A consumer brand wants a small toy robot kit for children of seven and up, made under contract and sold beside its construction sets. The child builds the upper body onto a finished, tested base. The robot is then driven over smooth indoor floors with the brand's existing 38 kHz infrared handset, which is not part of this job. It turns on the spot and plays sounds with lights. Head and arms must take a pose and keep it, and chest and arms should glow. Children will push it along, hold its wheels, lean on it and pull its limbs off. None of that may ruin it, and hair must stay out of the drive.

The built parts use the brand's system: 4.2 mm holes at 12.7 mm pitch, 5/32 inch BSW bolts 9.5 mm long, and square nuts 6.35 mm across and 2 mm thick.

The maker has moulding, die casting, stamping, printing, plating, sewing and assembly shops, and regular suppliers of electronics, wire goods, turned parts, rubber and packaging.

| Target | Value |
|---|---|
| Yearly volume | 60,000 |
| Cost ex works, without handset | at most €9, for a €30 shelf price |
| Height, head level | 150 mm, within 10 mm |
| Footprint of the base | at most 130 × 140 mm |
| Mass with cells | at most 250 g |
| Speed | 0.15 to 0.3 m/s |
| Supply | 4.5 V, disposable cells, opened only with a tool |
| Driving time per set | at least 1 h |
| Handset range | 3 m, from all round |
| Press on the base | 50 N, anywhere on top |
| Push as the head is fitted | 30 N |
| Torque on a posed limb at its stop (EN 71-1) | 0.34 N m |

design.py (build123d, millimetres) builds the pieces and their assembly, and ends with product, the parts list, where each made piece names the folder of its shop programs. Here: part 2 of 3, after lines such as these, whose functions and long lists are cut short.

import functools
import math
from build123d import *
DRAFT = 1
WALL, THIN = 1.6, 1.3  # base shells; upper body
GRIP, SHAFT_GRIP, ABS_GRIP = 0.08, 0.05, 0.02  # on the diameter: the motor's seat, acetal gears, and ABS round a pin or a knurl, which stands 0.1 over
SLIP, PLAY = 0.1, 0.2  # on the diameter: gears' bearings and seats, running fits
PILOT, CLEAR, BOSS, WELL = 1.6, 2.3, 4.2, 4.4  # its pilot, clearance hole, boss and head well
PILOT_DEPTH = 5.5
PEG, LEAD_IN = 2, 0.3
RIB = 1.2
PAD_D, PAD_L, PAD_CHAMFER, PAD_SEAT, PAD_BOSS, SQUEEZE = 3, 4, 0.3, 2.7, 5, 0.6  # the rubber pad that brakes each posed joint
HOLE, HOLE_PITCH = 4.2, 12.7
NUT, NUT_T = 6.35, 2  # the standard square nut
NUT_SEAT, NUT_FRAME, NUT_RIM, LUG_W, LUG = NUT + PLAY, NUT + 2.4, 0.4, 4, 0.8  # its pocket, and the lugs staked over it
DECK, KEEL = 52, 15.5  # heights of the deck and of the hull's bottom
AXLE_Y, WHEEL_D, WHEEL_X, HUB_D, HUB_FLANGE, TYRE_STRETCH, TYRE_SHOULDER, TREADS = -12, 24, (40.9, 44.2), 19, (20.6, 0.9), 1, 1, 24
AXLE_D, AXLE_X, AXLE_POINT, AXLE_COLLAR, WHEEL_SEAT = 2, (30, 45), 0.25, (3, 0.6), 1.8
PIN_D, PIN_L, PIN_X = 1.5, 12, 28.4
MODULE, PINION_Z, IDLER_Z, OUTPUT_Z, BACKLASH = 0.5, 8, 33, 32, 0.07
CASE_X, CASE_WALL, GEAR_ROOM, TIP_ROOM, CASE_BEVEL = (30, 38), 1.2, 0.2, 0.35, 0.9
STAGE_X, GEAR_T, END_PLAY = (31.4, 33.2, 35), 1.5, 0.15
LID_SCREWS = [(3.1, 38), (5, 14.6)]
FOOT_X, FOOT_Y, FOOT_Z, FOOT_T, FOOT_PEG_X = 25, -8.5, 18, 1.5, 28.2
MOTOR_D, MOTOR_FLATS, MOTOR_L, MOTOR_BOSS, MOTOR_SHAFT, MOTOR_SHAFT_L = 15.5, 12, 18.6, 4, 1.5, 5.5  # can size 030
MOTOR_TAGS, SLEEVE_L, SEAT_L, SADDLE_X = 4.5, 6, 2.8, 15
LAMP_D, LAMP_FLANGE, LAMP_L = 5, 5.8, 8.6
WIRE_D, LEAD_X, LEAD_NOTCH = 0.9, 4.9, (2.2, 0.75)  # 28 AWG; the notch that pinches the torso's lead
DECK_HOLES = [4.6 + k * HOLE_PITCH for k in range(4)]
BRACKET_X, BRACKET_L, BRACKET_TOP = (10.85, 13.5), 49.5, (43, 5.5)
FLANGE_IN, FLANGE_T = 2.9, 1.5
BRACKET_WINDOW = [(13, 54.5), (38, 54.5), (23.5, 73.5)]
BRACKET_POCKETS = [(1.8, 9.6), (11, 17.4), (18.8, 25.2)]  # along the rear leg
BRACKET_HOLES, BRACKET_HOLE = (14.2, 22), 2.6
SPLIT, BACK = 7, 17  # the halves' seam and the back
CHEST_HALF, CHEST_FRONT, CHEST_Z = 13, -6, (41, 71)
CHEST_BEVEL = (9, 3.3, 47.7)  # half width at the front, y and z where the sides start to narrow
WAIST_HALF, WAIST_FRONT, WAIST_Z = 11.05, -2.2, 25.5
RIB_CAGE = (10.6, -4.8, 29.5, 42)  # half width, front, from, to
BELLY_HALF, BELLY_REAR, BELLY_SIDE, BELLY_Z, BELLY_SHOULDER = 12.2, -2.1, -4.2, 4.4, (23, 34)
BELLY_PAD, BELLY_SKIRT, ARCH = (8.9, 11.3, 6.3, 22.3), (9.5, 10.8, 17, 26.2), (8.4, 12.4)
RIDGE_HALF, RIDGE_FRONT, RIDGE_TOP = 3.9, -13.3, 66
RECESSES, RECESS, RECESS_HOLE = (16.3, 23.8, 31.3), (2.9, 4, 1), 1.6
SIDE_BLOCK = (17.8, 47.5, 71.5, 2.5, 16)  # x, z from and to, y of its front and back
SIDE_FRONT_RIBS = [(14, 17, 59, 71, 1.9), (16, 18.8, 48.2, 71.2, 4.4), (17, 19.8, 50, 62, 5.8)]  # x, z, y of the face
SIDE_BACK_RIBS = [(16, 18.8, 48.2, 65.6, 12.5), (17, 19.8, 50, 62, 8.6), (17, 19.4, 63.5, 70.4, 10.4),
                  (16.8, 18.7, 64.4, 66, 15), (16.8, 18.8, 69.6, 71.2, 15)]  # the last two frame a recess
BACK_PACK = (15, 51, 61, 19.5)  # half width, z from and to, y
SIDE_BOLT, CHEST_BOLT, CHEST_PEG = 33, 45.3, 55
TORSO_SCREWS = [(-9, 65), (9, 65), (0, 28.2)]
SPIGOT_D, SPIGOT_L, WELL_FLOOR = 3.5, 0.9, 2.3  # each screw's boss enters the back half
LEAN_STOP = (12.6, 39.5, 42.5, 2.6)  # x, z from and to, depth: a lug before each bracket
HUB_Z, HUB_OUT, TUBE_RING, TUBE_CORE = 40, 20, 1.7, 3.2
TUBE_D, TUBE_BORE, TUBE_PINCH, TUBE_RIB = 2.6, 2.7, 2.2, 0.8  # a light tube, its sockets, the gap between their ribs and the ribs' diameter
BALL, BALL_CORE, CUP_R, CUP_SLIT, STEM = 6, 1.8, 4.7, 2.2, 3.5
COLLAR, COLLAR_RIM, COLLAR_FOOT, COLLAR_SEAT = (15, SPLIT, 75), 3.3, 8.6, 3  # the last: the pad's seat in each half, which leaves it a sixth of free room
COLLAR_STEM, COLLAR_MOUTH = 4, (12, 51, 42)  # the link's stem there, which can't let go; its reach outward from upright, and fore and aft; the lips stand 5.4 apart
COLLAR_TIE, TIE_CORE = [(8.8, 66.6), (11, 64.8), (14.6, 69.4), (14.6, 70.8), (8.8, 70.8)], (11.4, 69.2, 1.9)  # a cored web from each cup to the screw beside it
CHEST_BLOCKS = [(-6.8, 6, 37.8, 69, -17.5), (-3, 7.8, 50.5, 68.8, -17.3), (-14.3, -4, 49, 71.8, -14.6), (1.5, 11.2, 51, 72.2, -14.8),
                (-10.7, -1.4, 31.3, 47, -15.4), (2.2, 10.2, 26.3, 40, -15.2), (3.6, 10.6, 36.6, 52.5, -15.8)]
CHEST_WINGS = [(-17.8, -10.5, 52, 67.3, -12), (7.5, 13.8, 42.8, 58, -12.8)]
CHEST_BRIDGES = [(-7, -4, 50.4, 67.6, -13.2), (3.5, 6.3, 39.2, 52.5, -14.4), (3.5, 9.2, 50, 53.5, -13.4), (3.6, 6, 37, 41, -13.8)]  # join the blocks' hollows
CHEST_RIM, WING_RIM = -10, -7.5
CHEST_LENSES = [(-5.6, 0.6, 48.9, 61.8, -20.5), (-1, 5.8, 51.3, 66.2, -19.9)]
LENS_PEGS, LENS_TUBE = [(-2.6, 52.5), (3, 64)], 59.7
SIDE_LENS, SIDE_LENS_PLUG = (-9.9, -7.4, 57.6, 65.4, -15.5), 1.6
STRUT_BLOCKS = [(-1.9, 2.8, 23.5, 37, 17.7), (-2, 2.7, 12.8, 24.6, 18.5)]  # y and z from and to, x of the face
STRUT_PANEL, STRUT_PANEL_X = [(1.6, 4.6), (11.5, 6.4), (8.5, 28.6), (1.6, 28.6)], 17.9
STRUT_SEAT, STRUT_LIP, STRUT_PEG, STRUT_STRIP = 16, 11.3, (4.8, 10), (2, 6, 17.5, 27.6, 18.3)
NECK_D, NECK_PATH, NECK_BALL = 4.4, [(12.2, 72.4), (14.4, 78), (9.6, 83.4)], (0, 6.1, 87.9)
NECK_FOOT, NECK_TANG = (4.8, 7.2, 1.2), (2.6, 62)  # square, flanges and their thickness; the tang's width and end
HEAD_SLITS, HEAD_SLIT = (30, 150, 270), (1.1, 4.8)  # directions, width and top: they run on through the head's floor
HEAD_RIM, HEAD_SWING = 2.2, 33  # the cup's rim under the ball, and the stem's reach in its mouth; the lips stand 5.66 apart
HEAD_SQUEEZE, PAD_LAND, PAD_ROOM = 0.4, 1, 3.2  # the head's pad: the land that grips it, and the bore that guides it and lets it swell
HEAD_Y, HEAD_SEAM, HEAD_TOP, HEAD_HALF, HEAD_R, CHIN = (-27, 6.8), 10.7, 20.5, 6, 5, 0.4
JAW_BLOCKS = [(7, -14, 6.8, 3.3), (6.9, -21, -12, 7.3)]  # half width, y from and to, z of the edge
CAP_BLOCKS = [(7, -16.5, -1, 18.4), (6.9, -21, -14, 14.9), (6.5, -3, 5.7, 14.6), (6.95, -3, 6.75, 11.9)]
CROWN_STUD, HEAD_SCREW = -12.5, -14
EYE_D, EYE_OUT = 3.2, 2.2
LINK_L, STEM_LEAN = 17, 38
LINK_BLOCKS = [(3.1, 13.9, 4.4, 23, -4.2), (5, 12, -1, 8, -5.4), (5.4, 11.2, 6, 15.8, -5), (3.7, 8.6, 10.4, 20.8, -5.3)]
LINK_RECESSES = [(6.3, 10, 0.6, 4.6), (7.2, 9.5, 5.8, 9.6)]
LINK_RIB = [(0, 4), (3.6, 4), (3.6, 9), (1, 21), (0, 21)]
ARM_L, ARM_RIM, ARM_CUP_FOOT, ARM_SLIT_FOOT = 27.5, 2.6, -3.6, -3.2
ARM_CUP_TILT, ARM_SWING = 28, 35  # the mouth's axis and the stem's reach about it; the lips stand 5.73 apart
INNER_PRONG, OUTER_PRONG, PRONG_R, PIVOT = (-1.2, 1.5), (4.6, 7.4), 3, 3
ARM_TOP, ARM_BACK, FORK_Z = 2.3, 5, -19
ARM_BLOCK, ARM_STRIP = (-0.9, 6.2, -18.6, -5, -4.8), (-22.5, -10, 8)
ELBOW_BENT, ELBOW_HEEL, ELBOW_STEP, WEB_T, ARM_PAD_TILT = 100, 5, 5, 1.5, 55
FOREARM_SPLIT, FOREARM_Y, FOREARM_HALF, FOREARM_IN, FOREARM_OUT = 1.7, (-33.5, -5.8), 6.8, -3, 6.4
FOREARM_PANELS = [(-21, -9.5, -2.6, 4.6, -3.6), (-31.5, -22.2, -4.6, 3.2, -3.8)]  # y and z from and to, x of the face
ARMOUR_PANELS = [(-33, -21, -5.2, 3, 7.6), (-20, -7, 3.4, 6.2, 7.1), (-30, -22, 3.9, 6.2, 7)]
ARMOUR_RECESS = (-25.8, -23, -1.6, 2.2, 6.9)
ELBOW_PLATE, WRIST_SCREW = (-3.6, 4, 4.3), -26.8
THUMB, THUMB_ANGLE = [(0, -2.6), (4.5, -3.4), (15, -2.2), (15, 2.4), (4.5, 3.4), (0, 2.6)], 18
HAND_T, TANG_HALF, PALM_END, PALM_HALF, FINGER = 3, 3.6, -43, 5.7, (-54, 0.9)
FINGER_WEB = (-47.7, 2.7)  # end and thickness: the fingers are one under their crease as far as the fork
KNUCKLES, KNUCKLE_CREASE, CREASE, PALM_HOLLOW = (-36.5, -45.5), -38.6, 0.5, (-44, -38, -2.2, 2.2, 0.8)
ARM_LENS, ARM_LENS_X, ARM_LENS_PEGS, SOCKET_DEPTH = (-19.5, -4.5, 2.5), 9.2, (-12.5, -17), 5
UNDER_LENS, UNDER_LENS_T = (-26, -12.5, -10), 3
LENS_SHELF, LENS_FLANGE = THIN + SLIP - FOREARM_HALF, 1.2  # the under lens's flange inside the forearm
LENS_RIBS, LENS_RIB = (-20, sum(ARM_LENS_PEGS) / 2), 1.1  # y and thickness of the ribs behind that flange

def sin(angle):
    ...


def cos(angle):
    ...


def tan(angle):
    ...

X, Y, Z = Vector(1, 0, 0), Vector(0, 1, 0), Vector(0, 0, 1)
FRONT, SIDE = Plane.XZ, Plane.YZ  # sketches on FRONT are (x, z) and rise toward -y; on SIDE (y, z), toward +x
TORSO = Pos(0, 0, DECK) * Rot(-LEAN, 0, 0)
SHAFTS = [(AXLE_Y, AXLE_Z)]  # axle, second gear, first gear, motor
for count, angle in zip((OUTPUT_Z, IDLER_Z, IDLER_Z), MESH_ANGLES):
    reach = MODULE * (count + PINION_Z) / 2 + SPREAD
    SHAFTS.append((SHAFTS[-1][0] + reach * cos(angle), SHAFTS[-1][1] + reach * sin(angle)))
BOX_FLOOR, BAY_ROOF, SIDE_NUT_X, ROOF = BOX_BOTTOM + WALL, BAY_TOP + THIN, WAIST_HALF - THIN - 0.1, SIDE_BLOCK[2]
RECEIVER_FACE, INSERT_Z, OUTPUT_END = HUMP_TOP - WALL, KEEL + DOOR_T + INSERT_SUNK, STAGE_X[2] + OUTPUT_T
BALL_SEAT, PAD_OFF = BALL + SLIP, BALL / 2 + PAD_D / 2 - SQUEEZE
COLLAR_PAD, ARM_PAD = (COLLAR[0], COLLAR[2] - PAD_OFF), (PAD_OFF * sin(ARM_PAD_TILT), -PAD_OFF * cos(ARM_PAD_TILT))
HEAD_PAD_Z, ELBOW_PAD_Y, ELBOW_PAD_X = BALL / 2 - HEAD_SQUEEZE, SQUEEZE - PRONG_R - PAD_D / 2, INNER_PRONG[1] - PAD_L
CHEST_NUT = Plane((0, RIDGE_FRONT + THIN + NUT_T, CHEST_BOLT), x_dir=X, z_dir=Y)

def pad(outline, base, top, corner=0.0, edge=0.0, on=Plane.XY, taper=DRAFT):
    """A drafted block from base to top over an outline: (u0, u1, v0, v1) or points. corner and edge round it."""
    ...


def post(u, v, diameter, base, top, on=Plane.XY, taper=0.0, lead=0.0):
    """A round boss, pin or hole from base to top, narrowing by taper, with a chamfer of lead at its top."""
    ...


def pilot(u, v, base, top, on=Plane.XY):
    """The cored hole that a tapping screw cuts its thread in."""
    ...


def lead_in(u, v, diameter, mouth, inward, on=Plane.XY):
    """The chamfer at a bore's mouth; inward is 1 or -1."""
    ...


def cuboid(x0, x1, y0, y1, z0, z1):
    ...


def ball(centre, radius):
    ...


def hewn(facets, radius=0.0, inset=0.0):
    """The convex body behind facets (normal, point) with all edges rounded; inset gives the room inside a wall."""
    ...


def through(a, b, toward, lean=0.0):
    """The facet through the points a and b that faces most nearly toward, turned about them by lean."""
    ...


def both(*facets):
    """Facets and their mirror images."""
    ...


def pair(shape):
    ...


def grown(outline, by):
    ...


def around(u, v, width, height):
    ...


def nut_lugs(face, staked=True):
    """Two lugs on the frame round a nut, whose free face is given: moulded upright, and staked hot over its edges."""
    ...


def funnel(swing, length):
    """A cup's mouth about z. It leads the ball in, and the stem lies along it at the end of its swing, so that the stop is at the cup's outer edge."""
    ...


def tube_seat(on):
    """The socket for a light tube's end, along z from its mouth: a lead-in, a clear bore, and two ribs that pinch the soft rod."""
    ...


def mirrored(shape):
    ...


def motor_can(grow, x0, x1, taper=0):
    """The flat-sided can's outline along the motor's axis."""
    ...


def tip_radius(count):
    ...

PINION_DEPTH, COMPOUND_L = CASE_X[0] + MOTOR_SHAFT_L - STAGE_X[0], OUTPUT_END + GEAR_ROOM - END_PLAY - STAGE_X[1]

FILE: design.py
def make_wheel_hub():
    """It is pressed on until the axle's tip meets the floor of its bore."""
    width, depth, (flange_d, flange_t) = WHEEL_X[1] - WHEEL_X[0], AXLE_X[1] - WHEEL_X[0], HUB_FLANGE
    bore, rim = (WHEEL_SEAT - ABS_GRIP) / 2, HUB_D / 2
    with BuildPart() as hub:
        with BuildSketch(Plane.XZ):
            Polygon((bore + LEAD_IN, 0), (flange_d / 2, 0), (flange_d / 2, flange_t), (rim, flange_t), (rim, width - 0.4), (rim - 0.4, width), (rim - 1.2, width), (rim - 1.3, THIN),
                    (2.4, THIN), (2.3, depth + 1), (0, depth + 1), (0, depth), (bore, depth), (bore, LEAD_IN), align=None)
        revolve()
    return hub.part


def tyre_rebate():
    return post(0, 0, HUB_FLANGE[0] - TYRE_STRETCH + PLAY, 0, HUB_FLANGE[1])


def make_tyre():
    """It covers the hub's flange; its outer shoulder is bevelled to clear the pod."""
    width = WHEEL_X[1] - WHEEL_X[0]
    with BuildPart() as tyre:
        add(post(0, 0, WHEEL_D, 0, width, lead=TYRE_SHOULDER))
        with BuildSketch():
            Circle((HUB_D - TYRE_STRETCH) / 2)
            with PolarLocations(WHEEL_D / 2 + 0.1, TREADS, 180 / TREADS):
                Circle(0.6)
        extrude(amount=width, mode=Mode.SUBTRACT)
        add(tyre_rebate(), mode=Mode.SUBTRACT)
    return tyre.part


CHAMBERS = [tip_radius(count) + TIP_ROOM for count in (OUTPUT_Z, IDLER_Z, IDLER_Z, PINION_Z)]
CASE_STEP, LID_STEP, PIN_ROOM = STAGE_X[2] - GEAR_ROOM, OUTPUT_END + GEAR_ROOM, PIN_X + PIN_L + 0.4  # the last takes ISO 2338's longest pin


def case_body(grow, top):
    """The chambers round the four shafts, from their floors up to top; the output gear's is shallow, and bevelled outside to clear the pod."""
    floors, bevels = [CASE_STEP, *[CASE_X[0] + CASE_WALL] * 3], [CASE_BEVEL * grow / CASE_WALL, 0, 0, 0]
    with BuildPart() as body:
        for (y, z), r, floor, bevel in zip(SHAFTS, CHAMBERS, floors, bevels):
            add(post(y, z, 2 * (r + grow), top, floor - grow, SIDE, DRAFT, bevel))
    return body.part


def foot_holes(low):
    """For the screw and the chassis' peg."""
    return [post(x, FOOT_Y, d, low, FOOT_Z + FOOT_T + 0.1) for x, d in ((FOOT_X, CLEAR), (FOOT_PEG_X, PEG + SLIP))]


def motor_seat():
    """A drafted lead-in, and behind it the land that grips the can."""
    with BuildPart() as seat:
        add([motor_can(-GRIP / 2, CASE_X[0] - SEAT_L, CASE_X[0]), motor_can(0.12, CASE_X[0] - SLEEVE_L - 1, CASE_X[0] - SEAT_L, 1.5)])
    return seat.part.moved(Pos(0, *SHAFTS[3]))


def behind_sleeve():
    return motor_can(CASE_WALL, CASE_X[0] + CASE_WALL, CASE_X[1]).moved(Pos(0, *SHAFTS[3]))


@functools.cache
def make_gear_case_l():
    floor, (motor_y, motor_z) = CASE_X[0] + CASE_WALL, SHAFTS[3]
    with BuildPart() as case:
        add(case_body(CASE_WALL, CASE_X[1]))
        add([post(y, z, BOSS, CASE_X[1], CASE_X[0], SIDE, DRAFT) for y, z in LID_SCREWS])
        add(post(*SHAFTS[0], AXLE_D + 3, CASE_STEP, CASE_X[0], SIDE, DRAFT))
        with BuildSketch(SIDE.offset(floor)):
            with Locations(SHAFTS[3]):
                Circle(MOTOR_D / 2 + CASE_WALL)
                Rectangle(MOTOR_FLATS + 2 * CASE_WALL, 2 * MOTOR_D, mode=Mode.INTERSECT)
        extrude(amount=-SLEEVE_L - CASE_WALL, taper=DRAFT)
        with BuildPart(mode=Mode.PRIVATE) as reverse:  # behind the sleeve the walls are drafted toward the lid
            add([post(*SHAFTS[k], 2 * (CHAMBERS[k] + CASE_WALL) + 0.3, floor, CASE_X[1], SIDE, DRAFT) for k in (1, 2, 3)])
            add(behind_sleeve(), mode=Mode.INTERSECT)
        add(reverse.part)
        add(pad(around(FOOT_Y, FOOT_Z + FOOT_T / 2, 6, FOOT_T + 0.1), CASE_X[0] + 0.5, FOOT_X - 2.4, on=SIDE, taper=0.6))
        add([case_body(0, CASE_X[1]), motor_seat(), post(motor_y - 2.3, motor_z - 2.2, 2.2, CASE_X[1], floor, SIDE, DRAFT)], mode=Mode.SUBTRACT)
        add(post(*SHAFTS[1], PIN_D + 2.1, floor - 0.1, STAGE_X[1] - END_PLAY, SIDE, DRAFT))
        add(post(*SHAFTS[2], 2 * (tip_radius(IDLER_Z) + 0.25), STAGE_X[1], floor, SIDE, DRAFT) & post(*SHAFTS[1], PIN_D + 3, floor, STAGE_X[1], SIDE), mode=Mode.SUBTRACT)  # room for the first gear's teeth
        add(post(*SHAFTS[2], PIN_D + 2.1, floor - 0.1, STAGE_X[0] - SLIP, SIDE, DRAFT))
        add(post(*SHAFTS[0], AXLE_D + 2.2, floor - 0.1, STAGE_X[1] - 0.3, SIDE, DRAFT))
        add([post(*SHAFTS[0], AXLE_D + SLIP, CASE_X[0] - 1, CASE_X[1], SIDE), post(*SHAFTS[0], AXLE_D + 0.7, CASE_X[1], CASE_X[0] + 2.5, SIDE, DRAFT, 0.25)], mode=Mode.SUBTRACT)
        add([post(*SHAFTS[k], PIN_D + 2, CASE_X[0], PIN_X - 1, SIDE, DRAFT) for k in (1, 2)])
        add([post(*SHAFTS[k], PIN_D - ABS_GRIP, STAGE_X[1], PIN_X, SIDE) for k in (1, 2)], mode=Mode.SUBTRACT)
        add([lead_in(*SHAFTS[k], PIN_D - LEAD_IN, x, -1, SIDE) for k, x in ((1, STAGE_X[1] - END_PLAY), (2, STAGE_X[0] - SLIP))], mode=Mode.SUBTRACT)
        add(post(motor_y, motor_z, 2 * tip_radius(PINION_Z) + 0.3, CASE_X[0] - 1, floor + 1, SIDE), mode=Mode.SUBTRACT)
        add([pilot(y, z, CASE_X[1], CASE_X[1] - PILOT_DEPTH - 1, SIDE) for y, z in LID_SCREWS], mode=Mode.SUBTRACT)
        add(foot_holes(FOOT_Z - 1), mode=Mode.SUBTRACT)
    return case.part


def make_gear_case_r():
    return mirrored(make_gear_case_l())


def lid_pocket(grow, base):
    """The raised room for the broad last pair of gears."""
    return [post(*SHAFTS[k], 2 * (r + grow), base, LID_STEP + grow, SIDE, DRAFT) for k, r in ((0, CHAMBERS[0]), (1, CHAMBERS[3]))]


@functools.cache
def make_gear_lid_l():
    """The two gear pins are its dowels. A blind boss shuts in the first one, and the wheel the second."""
    first_end = STAGE_X[0] + COMPOUND_L + END_PLAY
    with BuildPart() as lid:
        with BuildSketch(SIDE.offset(CASE_X[1])):
            for centre, r in [*zip(SHAFTS, (r + CASE_WALL for r in CHAMBERS)), *((at, BOSS / 2) for at in LID_SCREWS)]:
                with Locations(centre):
                    Circle(r)
            with Locations(*LID_SCREWS):
                Circle(CLEAR / 2, mode=Mode.SUBTRACT)
        extrude(amount=CASE_WALL)
        add(lid_pocket(CASE_WALL - 0.1, CASE_X[1] + CASE_WALL))
        add(post(*SHAFTS[2], 3.6, CASE_X[1], first_end, SIDE))
        add([post(*SHAFTS[k], d, CASE_X[1], x, SIDE) for k, d, x in ((0, AXLE_D + 2.4, WHEEL_X[0] - PLAY), (1, PIN_D + 2, PIN_X + PIN_L), (2, PIN_D + 2, PIN_ROOM + 1))])
        add(lid_pocket(0, CASE_X[1]), mode=Mode.SUBTRACT)
        for k, d, mouth in ((0, AXLE_D + SLIP, LID_STEP), (1, PIN_D + SLIP / 2, LID_STEP), (2, PIN_D + SLIP / 2, first_end)):
            add([post(*SHAFTS[k], d, CASE_X[0], PIN_ROOM, SIDE), lead_in(*SHAFTS[k], d - LEAD_IN, mouth, 1, SIDE)], mode=Mode.SUBTRACT)
    return lid.part


def make_gear_lid_r():
    return mirrored(make_gear_lid_l())


# ================================================================ brackets and struts
def leaned(y, z):
    """A place on the torso as y and z of the base."""
    place = (TORSO * Pos(0, y, z)).position
    return place.Y, place.Z


BRACKET = [leaned(0, 0), (BRACKET_L, DECK), leaned(BRACKET_TOP[1], BRACKET_TOP[0]), leaned(0, BRACKET_TOP[0])]


def bracket_openings():
    """Window, pockets and holes of the upright frame."""
    inner, outer = BRACKET_X[0] - 0.5, BRACKET_X[1] + 0.5
    heel, apex = Vector(0, *BRACKET[1]), Vector(0, *BRACKET[2])
    leg = Plane(heel, x_dir=apex - heel, z_dir=X)
    slant = 1 / math.tan(math.atan2(apex.Z - heel.Z, heel.Y - apex.Y))
    pockets = [[(a + slant * 1.1 * (k == 0), 1.1), (b, 1.1), (b, 6.2), (a + slant * 6.2 * (k == 0), 6.2)] for k, (a, b) in enumerate(BRACKET_POCKETS)]
    return [pad(BRACKET_WINDOW, outer, inner, 2, on=SIDE, taper=0), *(pad(p, outer, BRACKET_X[1] - 0.9, 0.3, on=leg, taper=0) for p in pockets),
            *(post(u, 3.9, BRACKET_HOLE, outer, inner, leg) for u in BRACKET_HOLES),
            pad((1.2, 4.4, SIDE_BOLT + 4.6, BRACKET_TOP[0] - 1.2), outer, BRACKET_X[1] - 0.9, 0.3, on=SIDE, taper=0).moved(TORSO),
            post(*leaned(SPLIT, SIDE_BOLT), HOLE, outer, inner, SIDE), post(*leaned(*STRUT_PEG), PEG + 0.1, outer, inner, SIDE)]


@functools.cache
def make_bracket_l():
    with BuildPart() as bracket:
        with BuildSketch(SIDE.offset(BRACKET_X[0])) as frame:
            Polygon(*BRACKET, align=None)
            fillet(frame.vertices().sort_by(Axis.Y)[2:], 1)
        extrude(amount=BRACKET_X[1] - BRACKET_X[0])
        split(bisect_by=Plane((BRACKET_X[0], 0, DECK), z_dir=X - Z * tan(0.6)))
        add(bracket_openings(), mode=Mode.SUBTRACT)
        add(pad((FLANGE_IN, BRACKET_X[0] + 1, DECK_HOLES[0] - 3.7, DECK_HOLES[-1] + 4.2), DECK, DECK + FLANGE_T, 0.6))
        with Locations(*((HOLE_PITCH / 2, y, DECK + FLANGE_T) for y in DECK_HOLES)):
            Hole(HOLE / 2, 2 * FLANGE_T)
    return bracket.part


def make_bracket_r():
    return mirrored(make_bracket_l())


@functools.cache
def make_strut_l():
    inner = BRACKET_X[1]
    with BuildPart() as strut:
        add(pad(STRUT_PANEL, inner, STRUT_PANEL_X, 1.6, 1.2, SIDE))
        add([pad(block[:4], inner, block[4], 1.4, 1.1, SIDE) for block in STRUT_BLOCKS])
        add(pad(STRUT_STRIP[:4], STRUT_PANEL_X - 1.3, STRUT_STRIP[4], 0.8, 0.4, SIDE))
        add(pad((1, SPLIT + 3.9, SIDE_BOLT - 6, SIDE_BOLT + 3.8), inner, STRUT_SEAT, 1.4, on=SIDE))
        add([pad((y0, -0.1, z0 + 0.01, z1 - 0.01), inner, STRUT_LIP, 0.7, 0.4, SIDE) for y0, _, z0, z1, _ in STRUT_BLOCKS])
        add(pad([(3, 6.4), (9.8, 7.6), (7.3, 25.6), (3, 25.6)], inner, STRUT_PANEL_X - 1.5, 0.6, on=SIDE), mode=Mode.SUBTRACT)
        add(pad((0, 1.4, 14.4, 35.4), inner, STRUT_PANEL_X - 1.5, 0.6, on=SIDE), mode=Mode.SUBTRACT)
        add(post(*STRUT_PEG, PEG, STRUT_PANEL_X - 1, inner - 2, SIDE, 0.6, 0.3))
        add(post(SPLIT, SIDE_BOLT, HOLE, inner - 1, STRUT_SEAT + 1, SIDE), mode=Mode.SUBTRACT)
    return strut.part


def make_strut_r():
    return mirrored(make_strut_l())


# ================================================================ torso
def torso_facets(way, half, z0, z1, face):
    """A block that is drafted from the seam to its face; way is -1 for the front half and 1 for the back."""
    lean = Y * way * tan(DRAFT)
    return [(Y * way, Y * face), (Y * -way, Y * (SPLIT - 8 * way)), (lean + Z, (0, SPLIT, z1)), (lean - Z, (0, SPLIT, z0)), *both((lean + X, (half, SPLIT, 0)))]


@functools.cache
def torso_body(way, inset=0.0):
    """Chest, side blocks and waist of one half, and the front's belly and ridge; they run on past the seam."""
    narrow, bevel_y, bevel_z = CHEST_BEVEL
    lean = Y * way * tan(DRAFT)
    corner, _ = through((CHEST_HALF, SPLIT, bevel_z), (narrow, SPLIT, CHEST_Z[0]), X)
    chest = torso_facets(way, CHEST_HALF, *CHEST_Z, BACK if way > 0 else CHEST_FRONT) + both((corner.normalized() + lean, (CHEST_HALF, SPLIT, bevel_z)))
    if way < 0:
        chest += both(through((CHEST_HALF, bevel_y, 0), (narrow, CHEST_FRONT, 0), X))
    with BuildPart() as body:
        add(hewn(chest, 0.8, inset))
        add(hewn(torso_facets(way, *SIDE_BLOCK[:3], SIDE_BLOCK[4 if way > 0 else 3]), 0.8, inset))
        add(hewn(torso_facets(way, WAIST_HALF, WAIST_Z, bevel_z + 3, BACK - 0.5 if way > 0 else WAIST_FRONT), 0.8, inset))
        if way > 0:
            half, z0, z1, face = BACK_PACK
            add(pad(grown((-half, half, z0, z1), -inset), -SPLIT - 2, -face + inset, 2.6 - inset, 2 - inset, FRONT))
        else:
            half, face, z0, z1 = RIB_CAGE
            add(pad(grown((-half, half, z0, z1 + 3), -inset), -2, -face - inset, max(0.8 - inset, 0), max(0.6 - inset, 0), FRONT))
            shoulder, _ = through((BELLY_HALF, 0, BELLY_SHOULDER[0]), (RIDGE_HALF, 0, BELLY_SHOULDER[1]), X)
            add(hewn([(Y, Y * (BELLY_REAR + 3 * inset)), (lean - Z, Z * (BELLY_Z - 2 * inset)), (-Y, Y * (RIDGE_FRONT + 0.6)),
                      *both((lean + X, (BELLY_HALF, BELLY_REAR, 0)), through((BELLY_HALF, BELLY_SIDE, 0), (RIDGE_HALF, RIDGE_FRONT + 0.4, 0), X),
                            (shoulder.normalized() + lean * 3, (BELLY_HALF, BELLY_REAR, BELLY_SHOULDER[0])))], 0, inset))
            add(pad(grown((-RIDGE_HALF - 0.1, RIDGE_HALF + 0.1, ARCH[1] - 2 - 2 * inset, RIDGE_TOP), -inset), 3, -RIDGE_FRONT - 1.5 * inset, 0, max(0.4 - inset, 0), FRONT))
            add(pad(grown(around(0, CHEST_BOLT, NUT + 2 * THIN + 0.6, NUT + 2 * THIN + 0.6), -inset), 3, -RIDGE_FRONT - inset, 0, 0, FRONT))
    return body.part


def collar_mouth(way):
    """The room that the link's stem sweeps in one half of the left collar."""
    inner, outer, swing = COLLAR_MOUTH
    middle, lean, r = Vector(sin((inner + outer) / 2), 0, cos((inner + outer) / 2)), Y * way * tan(DRAFT), (COLLAR_STEM + SLIP) / 2
    normals = [Vector(-cos(inner), 0, sin(inner)) + lean, Vector(cos(outer), 0, -sin(outer)) + lean, *(Y * k * cos(swing) - middle * sin(swing) for k in (1, -1))]
    return hewn([*((normal, normal.normalized() * r) for normal in normals), (middle, middle * 2 * CUP_R)], r)


def collar_cup(half):
    """The left collar's cup, open upward and outward, with a slit in front and behind. Its inner and outer lips close over the ball."""
    with BuildPart() as cup:
        Sphere(CUP_R)
        split(bisect_by=Plane.XY.offset(COLLAR_RIM), keep=Keep.BOTTOM)
        add(collar_mouth(half), mode=Mode.SUBTRACT)
        with BuildPart(mode=Mode.PRIVATE) as foot:
            add(post(0, 0, COLLAR_FOOT, ROOF - COLLAR[2] - 0.9, -1.6))
            for way in (1, -1):
                split(bisect_by=Plane((SIDE_BLOCK[0] - COLLAR[0] - 0.2, 0, 0), z_dir=-X + Y * way * tan(2)))
        add(foot.part)
        add(pad((-CUP_SLIT / 2, CUP_SLIT / 2, -0.8, 8), -CUP_R - 1, CUP_R + 1, 1, on=FRONT, taper=0), mode=Mode.SUBTRACT)
    return cup.part.moved(Pos(COLLAR))


def side_bolt_holes():
    return pair(post(SPLIT, SIDE_BOLT, HOLE, SIDE_NUT_X - NUT_T - 2, WAIST_HALF + 1, SIDE))


def torso_half(way):
    """What both halves share: the shell, the cups, the nuts' pockets and the side bolts' holes."""
    with BuildPart() as half:
        add(torso_body(way))
        add([s for x0, x1, z0, z1, y in (SIDE_BACK_RIBS if way > 0 else SIDE_FRONT_RIBS) for s in pair(pad((x0, x1, z0, z1), -SPLIT, -y, 0.6, 0.4, FRONT))])
        add(pair(collar_cup(way)))
        add(torso_body(way, THIN), mode=Mode.SUBTRACT)
        split(bisect_by=Plane((0, SPLIT, 0), z_dir=Y * way))
        wall = SIDE_BLOCK[4 if way > 0 else 3] - way * THIN
        with BuildPart(mode=Mode.PRIVATE) as boss:  # holds the pad under each cup
            add([post(*COLLAR_PAD, PAD_BOSS, -wall - way * 0.3, -SPLIT, FRONT, 0.6), pad(COLLAR_TIE, -BACK if way > 0 else -CHEST_FRONT, -SPLIT, on=FRONT, taper=0.6)])
            add(torso_body(way, THIN / 2), mode=Mode.INTERSECT)
            add(post(*COLLAR_PAD, PAD_BOSS - 0.3, -SPLIT, -SPLIT - way * (COLLAR_SEAT + 1), FRONT, DRAFT))
            add(post(*TIE_CORE, -SPLIT, -wall, FRONT, 0.6), mode=Mode.SUBTRACT)
        add(pair(boss.part))
        add(pair(post(*COLLAR_PAD, PAD_SEAT, -SPLIT, -SPLIT - way * COLLAR_SEAT, FRONT) + lead_in(*COLLAR_PAD, PAD_SEAT, -SPLIT, -way, FRONT)), mode=Mode.SUBTRACT)
        floor, pocket = (BACK - 0.5 if way > 0 else RIB_CAGE[1]) - way * THIN, around(SIDE_NUT_X - NUT_T / 2 - 0.05, SIDE_BOLT, NUT_T + 0.1, NUT + 0.2)
        with BuildPart(mode=Mode.PRIVATE) as cage:
            add(pad(grown(pocket, 1.2), -floor - way * 0.5, -SPLIT, on=FRONT, taper=0.6))
            add(torso_body(way, THIN / 2), mode=Mode.INTERSECT)
        add(pair(cage.part))
        add(pair(pad(pocket, -SPLIT, -SPLIT - way * (NUT / 2 + 0.1), on=FRONT)), mode=Mode.SUBTRACT)
        add(pair(pad(around(SIDE_NUT_X - NUT_T / 2 - 0.25, SIDE_BOLT, NUT_T - 0.4, NUT - 1.6), -SPLIT, -floor + way * 0.3, on=FRONT, taper=0.6)), mode=Mode.SUBTRACT)
        add(side_bolt_holes(), mode=Mode.SUBTRACT)
        add(pair(ball(COLLAR, BALL_SEAT / 2)), mode=Mode.SUBTRACT)
    return half.part


def arch():
    half, top = ARCH
    with BuildPart() as cut:
        with BuildSketch(FRONT):
            with BuildLine():
                Polyline((-RIDGE_HALF, top - 0.3), (-half, BELLY_Z), (-half, 0), (half, 0), (half, BELLY_Z), (RIDGE_HALF, top - 0.3))
                ThreePointArc((RIDGE_HALF, top - 0.3), (0, top + 0.5), (-RIDGE_HALF, top - 0.3))
            make_face()
        extrude(amount=-RIDGE_FRONT + 1)
    return cut.part


def ridge_recesses():
    return [pad(around(0, z, *RECESS[:2]), -RIDGE_FRONT + 0.5, -RIDGE_FRONT - RECESS[2], 0.2, on=FRONT, taper=0) for z in RECESSES]


@functools.cache
def torso_front_body():
    x0, x1, z0, z1 = BELLY_PAD
    with BuildPart() as inside:
        add([post(x, z, BOSS + 0.4, -RIDGE_FRONT, -SPLIT, FRONT, 0.9) for x, z in TORSO_SCREWS])
        add(pad(grown((0.6 - WAIST_HALF, WAIST_HALF - 0.6, WAIST_Z, WAIST_Z + THIN), 0.3), -RIDGE_FRONT, -SPLIT, on=FRONT, taper=0.7))
        add(pad(around(0, CHEST_BOLT, NUT_FRAME, NUT_FRAME), -RIDGE_FRONT, -RIDGE_FRONT - THIN - NUT_T - NUT_RIM, on=FRONT))
        add(pad((-0.7, 0.7, NECK_TANG[1], ROOF), -RIDGE_FRONT, NECK_FOOT[0] / 2 + SLIP - NECK_PATH[0][0], on=FRONT, taper=0.5))  # backs the neck's tang
        add(torso_body(-1, THIN / 2) + cuboid(-10, 10, BELLY_REAR - 1, SPLIT, WAIST_Z - 1, WAIST_Z + 2), mode=Mode.INTERSECT)
    with BuildPart() as front:
        add(torso_half(-1))
        with BuildPart(mode=Mode.PRIVATE) as pads:
            add(pair(pad((x0, x1, z0, z1), -BELLY_SIDE, -BELLY_SIDE + 3.9, 0.7, 0.5, FRONT)))
            add(torso_body(-1, THIN / 2), mode=Mode.SUBTRACT)
        add(pads.part)
        add(inside.part)
        add(pair(pad(BELLY_SKIRT, -BELLY_SIDE + 1.1, -SPLIT, on=FRONT, taper=0.6)))
        add(pair(pad((*BELLY_SKIRT[:2], BELLY_Z + 3, BELLY_SKIRT[2] + 1), -BELLY_SIDE + 1.1, -0.5, on=FRONT, taper=0.6)))
        root = (BELLY_SKIRT[0], BELLY_HALF - THIN + 0.2, BELLY_Z + 3, BELLY_SHOULDER[0])  # joins each skirt fully to the belly's side
        add(pair(pad(root, -BELLY_SIDE + 1.1, -BELLY_REAR, on=FRONT, taper=0.6)))
        add(pad(around(0, ROOF - THIN / 2 - 0.05, NECK_FOOT[0] - 0.2, THIN - 0.1), -SPLIT, -NECK_PATH[0][0] + NECK_FOOT[0] / 2, on=FRONT, taper=0.6))
        reach, low, high, depth = LEAN_STOP
        add([*pair(pad((WAIST_HALF - 1, reach, low, high), SLIP, depth, 0.3, on=FRONT)), *pair(pad((WAIST_HALF - 1, WAIST_HALF + 0.09, low, high), SLIP, -SPLIT, on=FRONT, taper=0.6))])
        add(post(0, CHEST_PEG, PEG, -RIDGE_FRONT - 0.2, -RIDGE_FRONT + 1.8, FRONT, lead=0.3))
        add([arch(), *ridge_recesses(), post(0, CHEST_BOLT, HOLE, -RIDGE_FRONT + 1, -RIDGE_FRONT - 3, FRONT)], mode=Mode.SUBTRACT)
        add(pad(around(0, CHEST_BOLT, NUT_SEAT, NUT_SEAT), -RIDGE_FRONT - THIN, -RIDGE_FRONT - THIN - NUT_T - 1, on=FRONT, taper=0), mode=Mode.SUBTRACT)
        add([post(0, z, RECESS_HOLE, -RIDGE_FRONT, -RIDGE_FRONT - 3, FRONT) for z in RECESSES], mode=Mode.SUBTRACT)
        add([post(x, z, SPIGOT_D, -SPLIT, -SPLIT - SPIGOT_L, FRONT, lead=LEAD_IN) for x, z in TORSO_SCREWS])
        add([pilot(x, z, -SPLIT - SPIGOT_L, -SPLIT + PILOT_DEPTH + 2, FRONT) for x, z in TORSO_SCREWS], mode=Mode.SUBTRACT)
    return front.part


def make_torso_front(staked=True):
    with BuildPart() as front:
        add(torso_front_body())
        add(nut_lugs(CHEST_NUT, staked))
    return front.part


TUBE_ANGLES = (150, 30, 270)
TUBE_ENDS = [(TUBE_RING * cos(a), HUB_Z + TUBE_RING * sin(a)) for a in TUBE_ANGLES]


def torso_wells():
    return [post(x, z, WELL + 0.3, -BACK - 4, -SPLIT - WELL_FLOOR, FRONT, 0.7) for x, z in TORSO_SCREWS]


def back_notches():
    """The slot for the neck's foot and the notch that grips the lamp's lead."""
    return [pad(around(0, ROOF - 0.5, NECK_FOOT[0] + 0.15, 3), -SPLIT, -NECK_PATH[0][0] - NECK_FOOT[0] / 2, on=FRONT, taper=0.6),
            pad(around(LEAD_X, WAIST_Z + 0.5, LEAD_NOTCH[0], 3), -SPLIT, -SPLIT - LEAD_NOTCH[1], on=FRONT)]


def tube_socket():
    """A socket for each of the three light tubes in front of the lamp, open to each other at the middle."""
    with BuildPart() as socket:
        add([tube_seat(Plane((x, HUB_OUT, z), x_dir=(cos(a), 0, sin(a)), z_dir=-Y)) for (x, z), a in zip(TUBE_ENDS, TUBE_ANGLES)])
        add(post(0, HUB_Z, TUBE_CORE, -HUB_OUT, -HUB_OUT + SOCKET_DEPTH, FRONT))
    return socket.part


@functools.cache
def make_torso_back():
    with BuildPart() as back:
        add(torso_half(1))
        add([post(x, z, WELL + 2.5, -BACK + 0.5, -SPLIT, FRONT, 0.7) for x, z in TORSO_SCREWS])
        add(post(0, HUB_Z, 8.6, -BACK + 1, -HUB_OUT, FRONT, DRAFT, 0.5))
        add(post(0, HUB_Z, 8, -BACK + 1, -SPLIT, FRONT, DRAFT))
        (width, end), y, half = NECK_TANG, NECK_PATH[0][0], NECK_FOOT[0] / 2
        add(pad(around(0, end + 1.5, width + PLAY + 2 * RIB, 3), -BACK + 1, half - y, on=FRONT, taper=0.6))  # a fork for the neck's tang
        add(pad(around(0, end + 1.5, width + PLAY, 4), -y - half - SLIP, half - y, on=FRONT, taper=-0.6), mode=Mode.SUBTRACT)
        add(post(0, HUB_Z, LAMP_D + 2 * SLIP, -SPLIT, -HUB_OUT + SOCKET_DEPTH, FRONT, DRAFT), mode=Mode.SUBTRACT)
        add([tube_socket(), *torso_wells(), *(post(x, z, CLEAR, -SPLIT + 1, -BACK, FRONT) for x, z in TORSO_SCREWS)], mode=Mode.SUBTRACT)
        add([*back_notches(), *(post(x, z, SPIGOT_D + SLIP / 2, -SPLIT, -SPLIT - SPIGOT_L - 0.05, FRONT) for x, z in TORSO_SCREWS)], mode=Mode.SUBTRACT)
    return back.part


def chest_core():
    """The hollows behind the chest plate's blocks, and the room that the ridge, the nut and the belly take."""
    inset, seat, belly = THIN + 0.1, -RIDGE_FRONT, [(BELLY_HALF + 0.3, BELLY_SIDE), (RIDGE_HALF + 0.2, RIDGE_FRONT + 0.3)]
    return [*(pad(grown(block, 0.05 - inset), -WING_RIM, -block[4] - inset, 0.5, on=FRONT) for block in CHEST_BLOCKS),
            *(pad(bridge[:4], -WING_RIM, -bridge[4], 0.5, on=FRONT) for bridge in CHEST_BRIDGES),
            *(pad(grown(block, -THIN), -WING_RIM, -block[4] - THIN, 0.5, on=FRONT) for block in CHEST_WINGS),
            pad((-RIDGE_HALF - 0.3, RIDGE_HALF + 0.3, BELLY_SHOULDER[0], RIDGE_TOP + 0.2), -WING_RIM, seat, on=FRONT),
            pad(around(0, CHEST_BOLT, NUT + 2 * THIN + 1, NUT + 2 * THIN + 1), -WING_RIM, seat, on=FRONT),
            pad(belly + [(-x, y) for x, y in belly[::-1]], *BELLY_SHOULDER, taper=0)]


@functools.cache
def make_chest_plate():
    face, seat = -CHEST_BLOCKS[0][4], -RIDGE_FRONT
    with BuildPart() as plate:
        add([pad(block[:4], -CHEST_RIM, -block[4], 1.9, 1.3, FRONT) for block in CHEST_BLOCKS])
        add([pad(block[:4], -WING_RIM, -block[4], 1.9, 1.3, FRONT) for block in CHEST_WINGS])
        add(chest_core(), mode=Mode.SUBTRACT)
        add([post(0, z, d, face - 1, seat, FRONT) for z, d in ((CHEST_BOLT, HOLE + 2.6), (CHEST_PEG, PEG + 2.2))])
        add([post(0, CHEST_BOLT, HOLE, seat - 1, face + 1, FRONT), post(0, CHEST_PEG, PEG + SLIP, seat, seat + 2.4, FRONT)], mode=Mode.SUBTRACT)
        add([post(x, z, PEG + SLIP, face + 1, face - 2, FRONT) for x, z in LENS_PEGS], mode=Mode.SUBTRACT)
        add(pad(grown(SIDE_LENS, SLIP / 2 - 0.3), face, -CHEST_BLOCKS[2][4] - 2, 0.4, on=FRONT, taper=0), mode=Mode.SUBTRACT)
    return plate.part

def tube_channel():
    """Takes the light tube's end between the chest lens and the plate; two pairs of round ribs pinch it."""
    face, x = CHEST_BLOCKS[0][4], CHEST_LENSES[1][1] + 0.4
    with BuildPart() as channel:
        add(pad((face - TUBE_BORE, face + 2, LENS_TUBE - TUBE_BORE / 2, LENS_TUBE + TUBE_BORE / 2), x + 0.5, x - SOCKET_DEPTH, 1.2, on=SIDE, taper=0))
        add([post(x - depth, LENS_TUBE + way * (TUBE_PINCH + TUBE_RIB) / 2, TUBE_RIB, -face, -face + TUBE_BORE, FRONT) for depth in (2, 3.6) for way in (1, -1)], mode=Mode.SUBTRACT)
    return channel.part


def make_chest_lens():
    face, (x0, x1) = -CHEST_BLOCKS[0][4], CHEST_LENSES[1][:2]
    with BuildPart() as lens:
        add([pad(block[:4], face, -block[4], 1.4, 1, FRONT) for block in CHEST_LENSES])
        add(pad((x0 + 0.4, x1 + 0.4, LENS_TUBE - 2.4, LENS_TUBE + 2.4), face, face + TUBE_BORE + 1, 1.9, 1.6, FRONT))  # a wall over the tube's end
        add([post(x, z, PEG, face, face - 2, FRONT, lead=0.3) for x, z in LENS_PEGS])
        add(tube_channel(), mode=Mode.SUBTRACT)
    return lens.part


def make_side_lens():
    face = -CHEST_BLOCKS[2][4]
    with BuildPart() as lens:
        add(pad(SIDE_LENS[:4], face, -SIDE_LENS[4], 0.7, 0.4, FRONT))
        add(pad(grown(SIDE_LENS, -0.3), face, face - SIDE_LENS_PLUG, 0.45, 0.3, FRONT, 0))
    return lens.part


# ================================================================ neck and head
def make_neck():
    square, flange, thick = NECK_FOOT
    (y, _), (end_y, end_z) = NECK_PATH[0], NECK_PATH[-1]
    end, centre = Vector(0, end_y, end_z), Vector(NECK_BALL)
    with BuildPart() as neck:
        with BuildLine(SIDE) as path:
            ThreePointArc(*NECK_PATH)
        with BuildSketch(Plane(path.line @ 0, z_dir=path.line % 0)):
            Circle(NECK_D / 2 - 0.02)
        sweep()
        add(post(0, 0, STEM, 0, (centre - end).length, Plane(end, z_dir=centre - end)))
        add([ball(end, NECK_D / 2), ball(centre, BALL / 2)])
        add(post(centre.Y, centre.Z, BALL_CORE, -BALL / 2, 1, SIDE, 2), mode=Mode.SUBTRACT)
        top, under = ROOF + 0.02, ROOF - THIN - 0.2
        for half, z0, z1 in ((square / 2, under, top), (flange / 2, under - thick, under), (flange / 2, top, top + thick + 0.3), (NECK_TANG[0] / 2, NECK_TANG[1], under)):
            add(pair(pad((y - square / 2, y + square / 2, z0, z1), 0, half, on=SIDE, taper=0)))
    return neck.part


def head_body(way, inset=0.0):
    """way: -1 for the head's shell under the seam, 1 for its cap."""
    front, rear = HEAD_Y
    with BuildPart() as body:
        if way > 0:
            add(pad(grown((-HEAD_HALF, HEAD_HALF, front, rear - 0.5), -inset), HEAD_SEAM, HEAD_TOP - inset, HEAD_R - inset, HEAD_R - 0.4 - inset))
        else:
            add(pad(grown((-HEAD_HALF, HEAD_HALF, front, -6), -inset), HEAD_SEAM, CHIN + inset, HEAD_R - inset, HEAD_R - 0.8 - inset))
        for half, y0, y1, z in CAP_BLOCKS if way > 0 else JAW_BLOCKS:
            if not inset or z == JAW_BLOCKS[0][3]:
                add(pad(grown((-half, half, y0, y1), -inset), HEAD_SEAM, z - way * inset, max(1.5 - inset, 0.2), max(0.8 - inset, 0)))
    return body.part


def eye_seat():
    return post(0, HEAD_SEAM, EYE_D + 0.1, -HEAD_Y[0] + EYE_OUT, -HEAD_Y[0] - THIN - 1, FRONT)


def head_well():
    return post(0, HEAD_SCREW, WELL + 0.2, CHIN - 1, HEAD_SEAM - 1.4, taper=DRAFT)


def head_socket():
    """The ball's seat, open into the head."""
    with BuildPart() as socket:
        Sphere(BALL_SEAT / 2)
        add(post(0, 0, BALL_SEAT - 0.02, 0, HEAD_SEAM, taper=-0.6))
    return socket.part


def head_mouth():
    """The funnel under the ball, and the slits that part the cup into three fingers."""
    width, top = HEAD_SLIT
    return [funnel(HEAD_SWING, CUP_R).moved(Rot(180, 0, 0)),
            *(pad((0, CUP_R + 0.3, -width / 2, width / 2), -HEAD_RIM - 0.1, top, taper=0.6).moved(Rot(0, 0, angle)) for angle in HEAD_SLITS)]


@functools.cache
def make_head_shell():
    with BuildPart() as shell:
        add(head_body(-1))
        with BuildSketch(Plane.XZ):
            Polygon((0, -HEAD_RIM), (CUP_R - 0.6, -HEAD_RIM), (CUP_R - 0.25, -0.4), (CUP_R, 4.5), (0, 4.5), align=None)
        revolve()
        add(post(0, HEAD_SEAM, EYE_D + 1.4, -HEAD_Y[0] - 1, -HEAD_Y[0] + 0.6, FRONT) & cuboid(-4, 4, HEAD_Y[0] - 3, 0, CHIN, HEAD_SEAM))
        add(head_body(-1, THIN), mode=Mode.SUBTRACT)
        add(post(0, HEAD_SCREW, WELL + 2.6, CHIN + 0.5, HEAD_SEAM, taper=DRAFT))
        add(pad((-0.7, 0.7, HEAD_Y[0] + THIN + 1.6, HEAD_Y[0] + THIN + 4.5), CHIN + 0.9, HEAD_SEAM, taper=0.6))  # backs the eye
        add([head_socket(), *head_mouth(), eye_seat(), head_well(), post(0, HEAD_SCREW, CLEAR, CHIN, HEAD_SEAM)], mode=Mode.SUBTRACT)
    return shell.part


@functools.cache
def make_head_cap():
    with BuildPart() as cap:
        add(head_body(1))
        add(ball((0, CROWN_STUD, HEAD_TOP - 1.3), 1.9) & cuboid(-3, 3, CROWN_STUD - 3, CROWN_STUD + 3, HEAD_TOP - 0.5, HEAD_TOP + 1))
        add(post(0, HEAD_SEAM + 0.6, EYE_D + 0.9, -HEAD_Y[0] - 1, -HEAD_Y[0] + 1.4, FRONT) & cuboid(-4, 4, HEAD_Y[0] - 3, 0, HEAD_SEAM, HEAD_TOP))
        add(head_body(1, THIN), mode=Mode.SUBTRACT)
        add(post(0, HEAD_SCREW, BOSS, HEAD_TOP - 1, HEAD_SEAM, taper=0.8))
        add(post(0, 0, PAD_BOSS + PAD_ROOM - PAD_SEAT, HEAD_TOP - 1, BALL / 2 + 0.4, taper=0.6))  # holds the pad on the neck's ball
        add([post(0, 0, PAD_SEAT, 0, HEAD_PAD_Z + PAD_L), post(0, 0, 1.9, HEAD_PAD_Z + PAD_L, HEAD_TOP - THIN, taper=0.6)], mode=Mode.SUBTRACT)
        add(post(0, 0, PAD_ROOM, 0, HEAD_PAD_Z + PAD_L - PAD_LAND, lead=(PAD_ROOM - PAD_SEAT) / 2), mode=Mode.SUBTRACT)
        add([eye_seat(), pilot(0, HEAD_SCREW, HEAD_SEAM, HEAD_TOP - THIN)], mode=Mode.SUBTRACT)
    return cap.part


def make_eye():
    r = EYE_D / 2
    with BuildPart() as eye:
        with BuildSketch(Plane.XZ) as profile:
            Polygon((0, -THIN - 1.5), (r + 0.5, -THIN - 1.5), (r + 0.5, -THIN - 0.5), (r, -THIN - 0.5), (r, EYE_OUT), (0, EYE_OUT), align=None)
            fillet(profile.vertices().group_by(Axis.Y)[-1].sort_by(Axis.X)[-1], 1)
        revolve()
    return eye.part


# ================================================================ arms
@functools.cache
def make_shoulder_l():
    with BuildPart() as link:
        add([pad(block[:4], 0, -block[4], 1.6 if k < 2 else 0.8, 1.1 if k < 2 else 0.5, FRONT) for k, block in enumerate(LINK_BLOCKS)])
        add([pad(recess, 6, 4.2, 0.3, on=FRONT, taper=0) for recess in LINK_RECESSES], mode=Mode.SUBTRACT)
        x0, x1, _, top, face = LINK_BLOCKS[0]
        add([pad((a, b, 9.5, top - THIN), 0, -face - 1.5, 0.6, on=FRONT) for a, b in ((x0 + THIN, LINK_L / 2 - 0.8), (LINK_L / 2 + 0.8, x1 - THIN))], mode=Mode.SUBTRACT)
        add(pad((6.4, 10.6, 0.4, 3.6), 0, 2.8, 0.5, on=FRONT), mode=Mode.SUBTRACT)
        with BuildPart(mode=Mode.PRIVATE) as rib:
            add(pad(around(LINK_L / 2, 12.5, 1.6, 17), 0, -4, on=FRONT))
            add(pad(LINK_RIB, 0, LINK_L, on=SIDE, taper=0), mode=Mode.INTERSECT)
        add(rib.part)
        for x, way, thick in ((0, 1, COLLAR_STEM), (LINK_L, -1, STEM)):
            stem = Plane((x, 0, 0), z_dir=(way * sin(STEM_LEAN), 0, cos(STEM_LEAN)))
            add([ball((x, 0, 0), BALL / 2), post(0, 0, thick, 0, 8.4, stem), ball(stem.from_local_coords((0, 0, 8.4)), thick / 2 + 0.2)])
            add(post(x, 0, BALL_CORE, -BALL / 2, 1, FRONT, 2), mode=Mode.SUBTRACT)
    return link.part


def make_shoulder_r():
    return mirrored(make_shoulder_l())


ARM_CUP = Rot(0, -ARM_CUP_TILT, 0)


def cup_slit():
    """Parts the arm's cup from front to back, so that its whole inner cheek springs aside for the ball."""
    return pad((-CUP_SLIT / 2, CUP_SLIT / 2, ARM_SLIT_FOOT, 2 * CUP_R), -CUP_R - 1, CUP_R + 1, CUP_SLIT / 2 - 0.05, on=FRONT, taper=0)


def cup_mouth():
    """The funnel, and the room over the inner cheek's seat, which is open straight upward."""
    return funnel(ARM_SWING, 2 * CUP_R).moved(ARM_CUP) + (post(0, 0, BALL_SEAT + 0.02, 0, CUP_R, taper=-DRAFT) & cuboid(-CUP_R, 0, -CUP_R, CUP_R, 0, CUP_R))


def cup_window():
    """Opens the outer cheek behind, so that the mould reaches under its lip."""
    return post(0, 0, BALL_SEAT + 0.02, 0, -CUP_R - 1, FRONT, -DRAFT) & cuboid(CUP_SLIT / 2 - 0.1, CUP_R, 0, 2 * CUP_R, -CUP_R, CUP_R)


def arm_pad_seat():
    return post(*ARM_PAD, PAD_SEAT, -CUP_R - 1, PAD_L / 2, FRONT)


def upper_arm_pocket():
    return pad((INNER_PRONG[0] + THIN, OUTER_PRONG[0], FORK_Z + THIN, -6.4), -PRONG_R, PRONG_R - 0.2, 0.6, on=FRONT)


@functools.cache
def make_upper_arm_l():
    (in0, in1), (out0, out1) = INNER_PRONG, OUTER_PRONG
    web_z = -ARM_L + (PRONG_R + WEB_T * sin(ELBOW_BENT - 90)) / cos(ELBOW_BENT - 90) + PLAY
    with BuildPart() as arm:
        Sphere(CUP_R)
        split(bisect_by=Plane.XY.offset(ARM_RIM), keep=Keep.BOTTOM)
        add([pad((out0, out1, -ARM_L - PRONG_R, ARM_TOP), 0, y, 1.2, 0.9, FRONT) for y in (PRONG_R, -ARM_BACK)])
        add([pad((out1 - 1.5, ARM_STRIP[2], *ARM_STRIP[:2]), 0, y, 0.5, 0.3, FRONT) for y in (1, -ARM_BACK + 1.4)])
        add([pad((in0, out0 + 1, FORK_Z, ARM_CUP_FOOT), 0, y, on=FRONT, taper=0) for y in (PRONG_R, -PRONG_R)])
        add([pad((CUP_R - 1.2, out0 + 1, ARM_CUP_FOOT - 0.4, 1), 0, y, on=FRONT, taper=0) for y in (1.6, -1.6)])
        add([post(*ARM_PAD, PAD_BOSS, 0, y, FRONT) for y in (PRONG_R, -PRONG_R)])  # holds the pad
        add(pad(ARM_BLOCK[:4], PRONG_R - 1, -ARM_BLOCK[4], 1.3, 1, FRONT))
        with BuildSketch(SIDE.offset(in0)):
            with Locations((0, -ARM_L)):
                Circle(PRONG_R)
                Rectangle(2 * PRONG_R, ARM_L + FORK_Z + 1, align=(Align.CENTER, Align.MIN))
        extrude(amount=in1 - in0)
        add(cuboid(in1 - 0.5, out0 + 0.5, -WEB_T, 0, web_z, FORK_Z + 1))  # the elbow's stop
        add(upper_arm_pocket(), mode=Mode.SUBTRACT)
        add([ball((0, 0, 0), BALL_SEAT / 2), cup_mouth(), cup_slit(), cup_window()], mode=Mode.SUBTRACT)
        add([arm_pad_seat(), post(0, -ARM_L, PIVOT + PLAY, in0 - 1, in1 + 0.1, SIDE)], mode=Mode.SUBTRACT)
    return arm.part


def make_upper_arm_r():
    return mirrored(make_upper_arm_l())


FOREARM = (*FOREARM_Y, -FOREARM_HALF, FOREARM_HALF)
THUMB_PLANE = Plane((-0.4, FOREARM_Y[0] + 2, -0.6), x_dir=(-sin(THUMB_ANGLE), -cos(THUMB_ANGLE), 0), z_dir=(-cos(THUMB_ANGLE), sin(THUMB_ANGLE), 0))


def under_lens_notch():
    return cuboid(FOREARM_SPLIT - UNDER_LENS_T / 2 - 0.05, FOREARM_SPLIT + UNDER_LENS_T / 2 + 0.05, UNDER_LENS[0] - 0.1, UNDER_LENS[1] + 0.1, -FOREARM_HALF - 1, -FOREARM_HALF + THIN + 0.2)


def wrist_slot():
    return pad((FOREARM_Y[0] - 1, FOREARM_Y[0] + 2, -TANG_HALF - 0.1, TANG_HALF + 0.1), FOREARM_SPLIT, FOREARM_SPLIT + HAND_T + 0.05, on=SIDE)


def elbow_pad_seat():
    return post(ELBOW_PAD_Y, 0, PAD_SEAT, ELBOW_PAD_X, FOREARM_SPLIT + 1, SIDE)


def wrist_well():
    return post(WRIST_SCREW, 0, WELL, FOREARM_IN - 2, FOREARM_IN + 1, SIDE)


@functools.cache
def make_forearm_l():
    face, rear, half = ELBOW_PLATE
    cheek = INNER_PRONG[0] - 0.15
    with BuildPart() as forearm:
        add(pad(FOREARM, FOREARM_SPLIT, FOREARM_IN, 1.4, 0.8, SIDE))
        add([pad(panel[:4], FOREARM_IN + 0.5, panel[4], 1, 0.4, SIDE) for panel in FOREARM_PANELS])
        add(pad((FOREARM_Y[1] - 3, rear, -half, half), cheek, face, 2, 0.5, SIDE))
        add(pad(THUMB, 0, 2.6, 1, 0.6, THUMB_PLANE, 2))
        add([ball(THUMB_PLANE.from_local_coords((4.5, z, 0)), 1.1) & pad((0, 9, -6, 6), 0, 3, on=THUMB_PLANE) for z in (-3.4, 3.4)])
        add(pad(grown(FOREARM, -THIN), FOREARM_SPLIT, FOREARM_IN + THIN, 0.4, on=SIDE), mode=Mode.SUBTRACT)
        add(post(WRIST_SCREW, 0, WELL + 2.4, FOREARM_IN + 0.5, FOREARM_IN + 2.3, SIDE))
        add(post(0, 0, PIVOT, cheek - 0.5, OUTER_PRONG[0] - 0.4, SIDE, lead=0.4))
        add(pad((FOREARM_Y[1] - 0.5, ELBOW_PAD_Y + 0.2, -2.3, 2.3), cheek - 0.5, INNER_PRONG[1], on=SIDE, taper=0.6))  # backs the pad against the prong
        add([elbow_pad_seat(), wrist_well(), post(WRIST_SCREW, 0, CLEAR, FOREARM_IN, FOREARM_SPLIT, SIDE), under_lens_notch()], mode=Mode.SUBTRACT)
    return forearm.part


def make_forearm_r():
    return mirrored(make_forearm_l())


@functools.cache
def make_forearm_armour_l():
    with BuildPart() as armour:
        add(pad(FOREARM, FOREARM_SPLIT, FOREARM_OUT, 1.4, 1.1, SIDE))
        add([pad(panel[:4], FOREARM_OUT - 1.2, panel[4], 1, 0.6, SIDE) for panel in ARMOUR_PANELS])
        add(pad(ARMOUR_RECESS[:4], FOREARM_OUT + 2, ARMOUR_RECESS[4], 0.3, on=SIDE), mode=Mode.SUBTRACT)
        with BuildSketch(SIDE.offset(FOREARM_SPLIT)):  # the tongue in the elbow's fork; its heel stops the arm when straight, its step when bent
            step = [(-WEB_T / cos(ELBOW_BENT - 90) - z * tan(ELBOW_BENT - 90), z) for z in (PRONG_R, ELBOW_STEP)]
            Circle(PRONG_R)
            Polygon((FOREARM_Y[1] - 1, -PRONG_R), (ELBOW_HEEL - 1, -PRONG_R), (ELBOW_HEEL, 1 - PRONG_R), (ELBOW_HEEL, 0), (0, 0), (0, PRONG_R), *step,
                    (FOREARM_Y[1] - 1, ELBOW_STEP), align=None)
            Circle((PIVOT + PLAY) / 2, mode=Mode.SUBTRACT)
        extrude(amount=OUTER_PRONG[0] - PLAY - FOREARM_SPLIT)
        add(pad(grown(FOREARM, -THIN), FOREARM_SPLIT, FOREARM_SPLIT + HAND_T + 0.05, 0.4, on=SIDE), mode=Mode.SUBTRACT)
        add(post(WRIST_SCREW, 0, BOSS, FOREARM_OUT - 1, FOREARM_IN + 2.3, SIDE, 0.6))
        reach = -(LENS_SHELF + LENS_FLANGE + PLAY)
        for y in LENS_RIBS:  # back the under lens against a finger
            add(pad(around(y, 0, LENS_RIB, 2 * reach), FOREARM_SPLIT + HAND_T + SLIP, FOREARM_SPLIT - UNDER_LENS_T / 2, edge=LEAD_IN, on=SIDE, taper=0.6))
        add([post(WRIST_SCREW, 0, PILOT, FOREARM_IN, FOREARM_OUT - 0.6, SIDE), under_lens_notch(), wrist_slot(),
             *(post(y, 0, PEG + SLIP, FOREARM_OUT + 1, FOREARM_SPLIT, SIDE) for y in ARM_LENS_PEGS)], mode=Mode.SUBTRACT)
    return armour.part


def make_forearm_armour_r():
    return mirrored(make_forearm_armour_l())


def palm_hollow():
    return pad(PALM_HOLLOW[:4], 0, PALM_HOLLOW[4], 1, 0.4, SIDE)


def make_hand():
    tip, gap = FINGER
    wrist = FOREARM_Y[0] - 0.15
    with BuildPart() as hand:
        add(pad((wrist - 2, WRIST_SCREW + 3.4, -TANG_HALF, TANG_HALF), 0, HAND_T, 1.5, on=SIDE))
        add(pad((PALM_END + 2, wrist, -PALM_HALF, PALM_HALF), 0, HAND_T + 0.6, 1.2, 0.8, SIDE))
        for way in (1, -1):
            add(pad([(PALM_END + 3, 0.02 * way), (PALM_END - 4.5, 0.02 * way), (PALM_END - 5, gap * way), (tip, gap * way), (tip, (PALM_HALF - 0.5) * way),
                     (PALM_END + 3, (PALM_HALF - 0.1) * way)][::-way], 0, HAND_T, 0.6, 0.5, SIDE))
            add([post(y, way * (PALM_HALF - 0.2), 2.2, 0, 2.2, SIDE, DRAFT, 0.4) for y in KNUCKLES])
        add(pad((FINGER_WEB[0], PALM_END + 3, -gap, gap), 0, FINGER_WEB[1], on=SIDE))
        add([post(WRIST_SCREW, 0, BOSS + 0.1, -1, HAND_T + 1, SIDE), palm_hollow()], mode=Mode.SUBTRACT)
        crease = [(HAND_T + 0.6 - CREASE, 0), (HAND_T + 1.6 - CREASE, -1), (HAND_T + 1.6 - CREASE, 1)]  # between the fingers, and across the knuckles
        add(pad(crease, -wrist, -PALM_END - 1.8, on=FRONT, taper=0), mode=Mode.SUBTRACT)
        add(pad([(x + 0.1, KNUCKLE_CREASE + y) for x, y in crease], -PALM_HALF - 1, PALM_HALF + 1, taper=0), mode=Mode.SUBTRACT)
    return hand.part


def arm_lens_socket():
    return tube_seat(Plane((ARM_LENS_X, ARM_LENS[1], 0), x_dir=X, z_dir=-Y))


def make_arm_lens():
    front, rear, half = ARM_LENS
    with BuildPart() as lens:
        add([pad((front, rear - 5.5, -half, half), ARM_LENS_X, x, 1.6, edge, SIDE, 0) for x, edge in ((FOREARM_OUT, 0), (ARM_LENS_X + 1.8, 1.3))])
        add(post(ARM_LENS_X, 0, 2 * half - 0.2, -rear + 7.5, -rear, FRONT, lead=0.3))
        add([post(y, 0, PEG, FOREARM_OUT, FOREARM_OUT - 1.8, SIDE, lead=0.3) for y in ARM_LENS_PEGS])
        add(arm_lens_socket(), mode=Mode.SUBTRACT)
    return lens.part
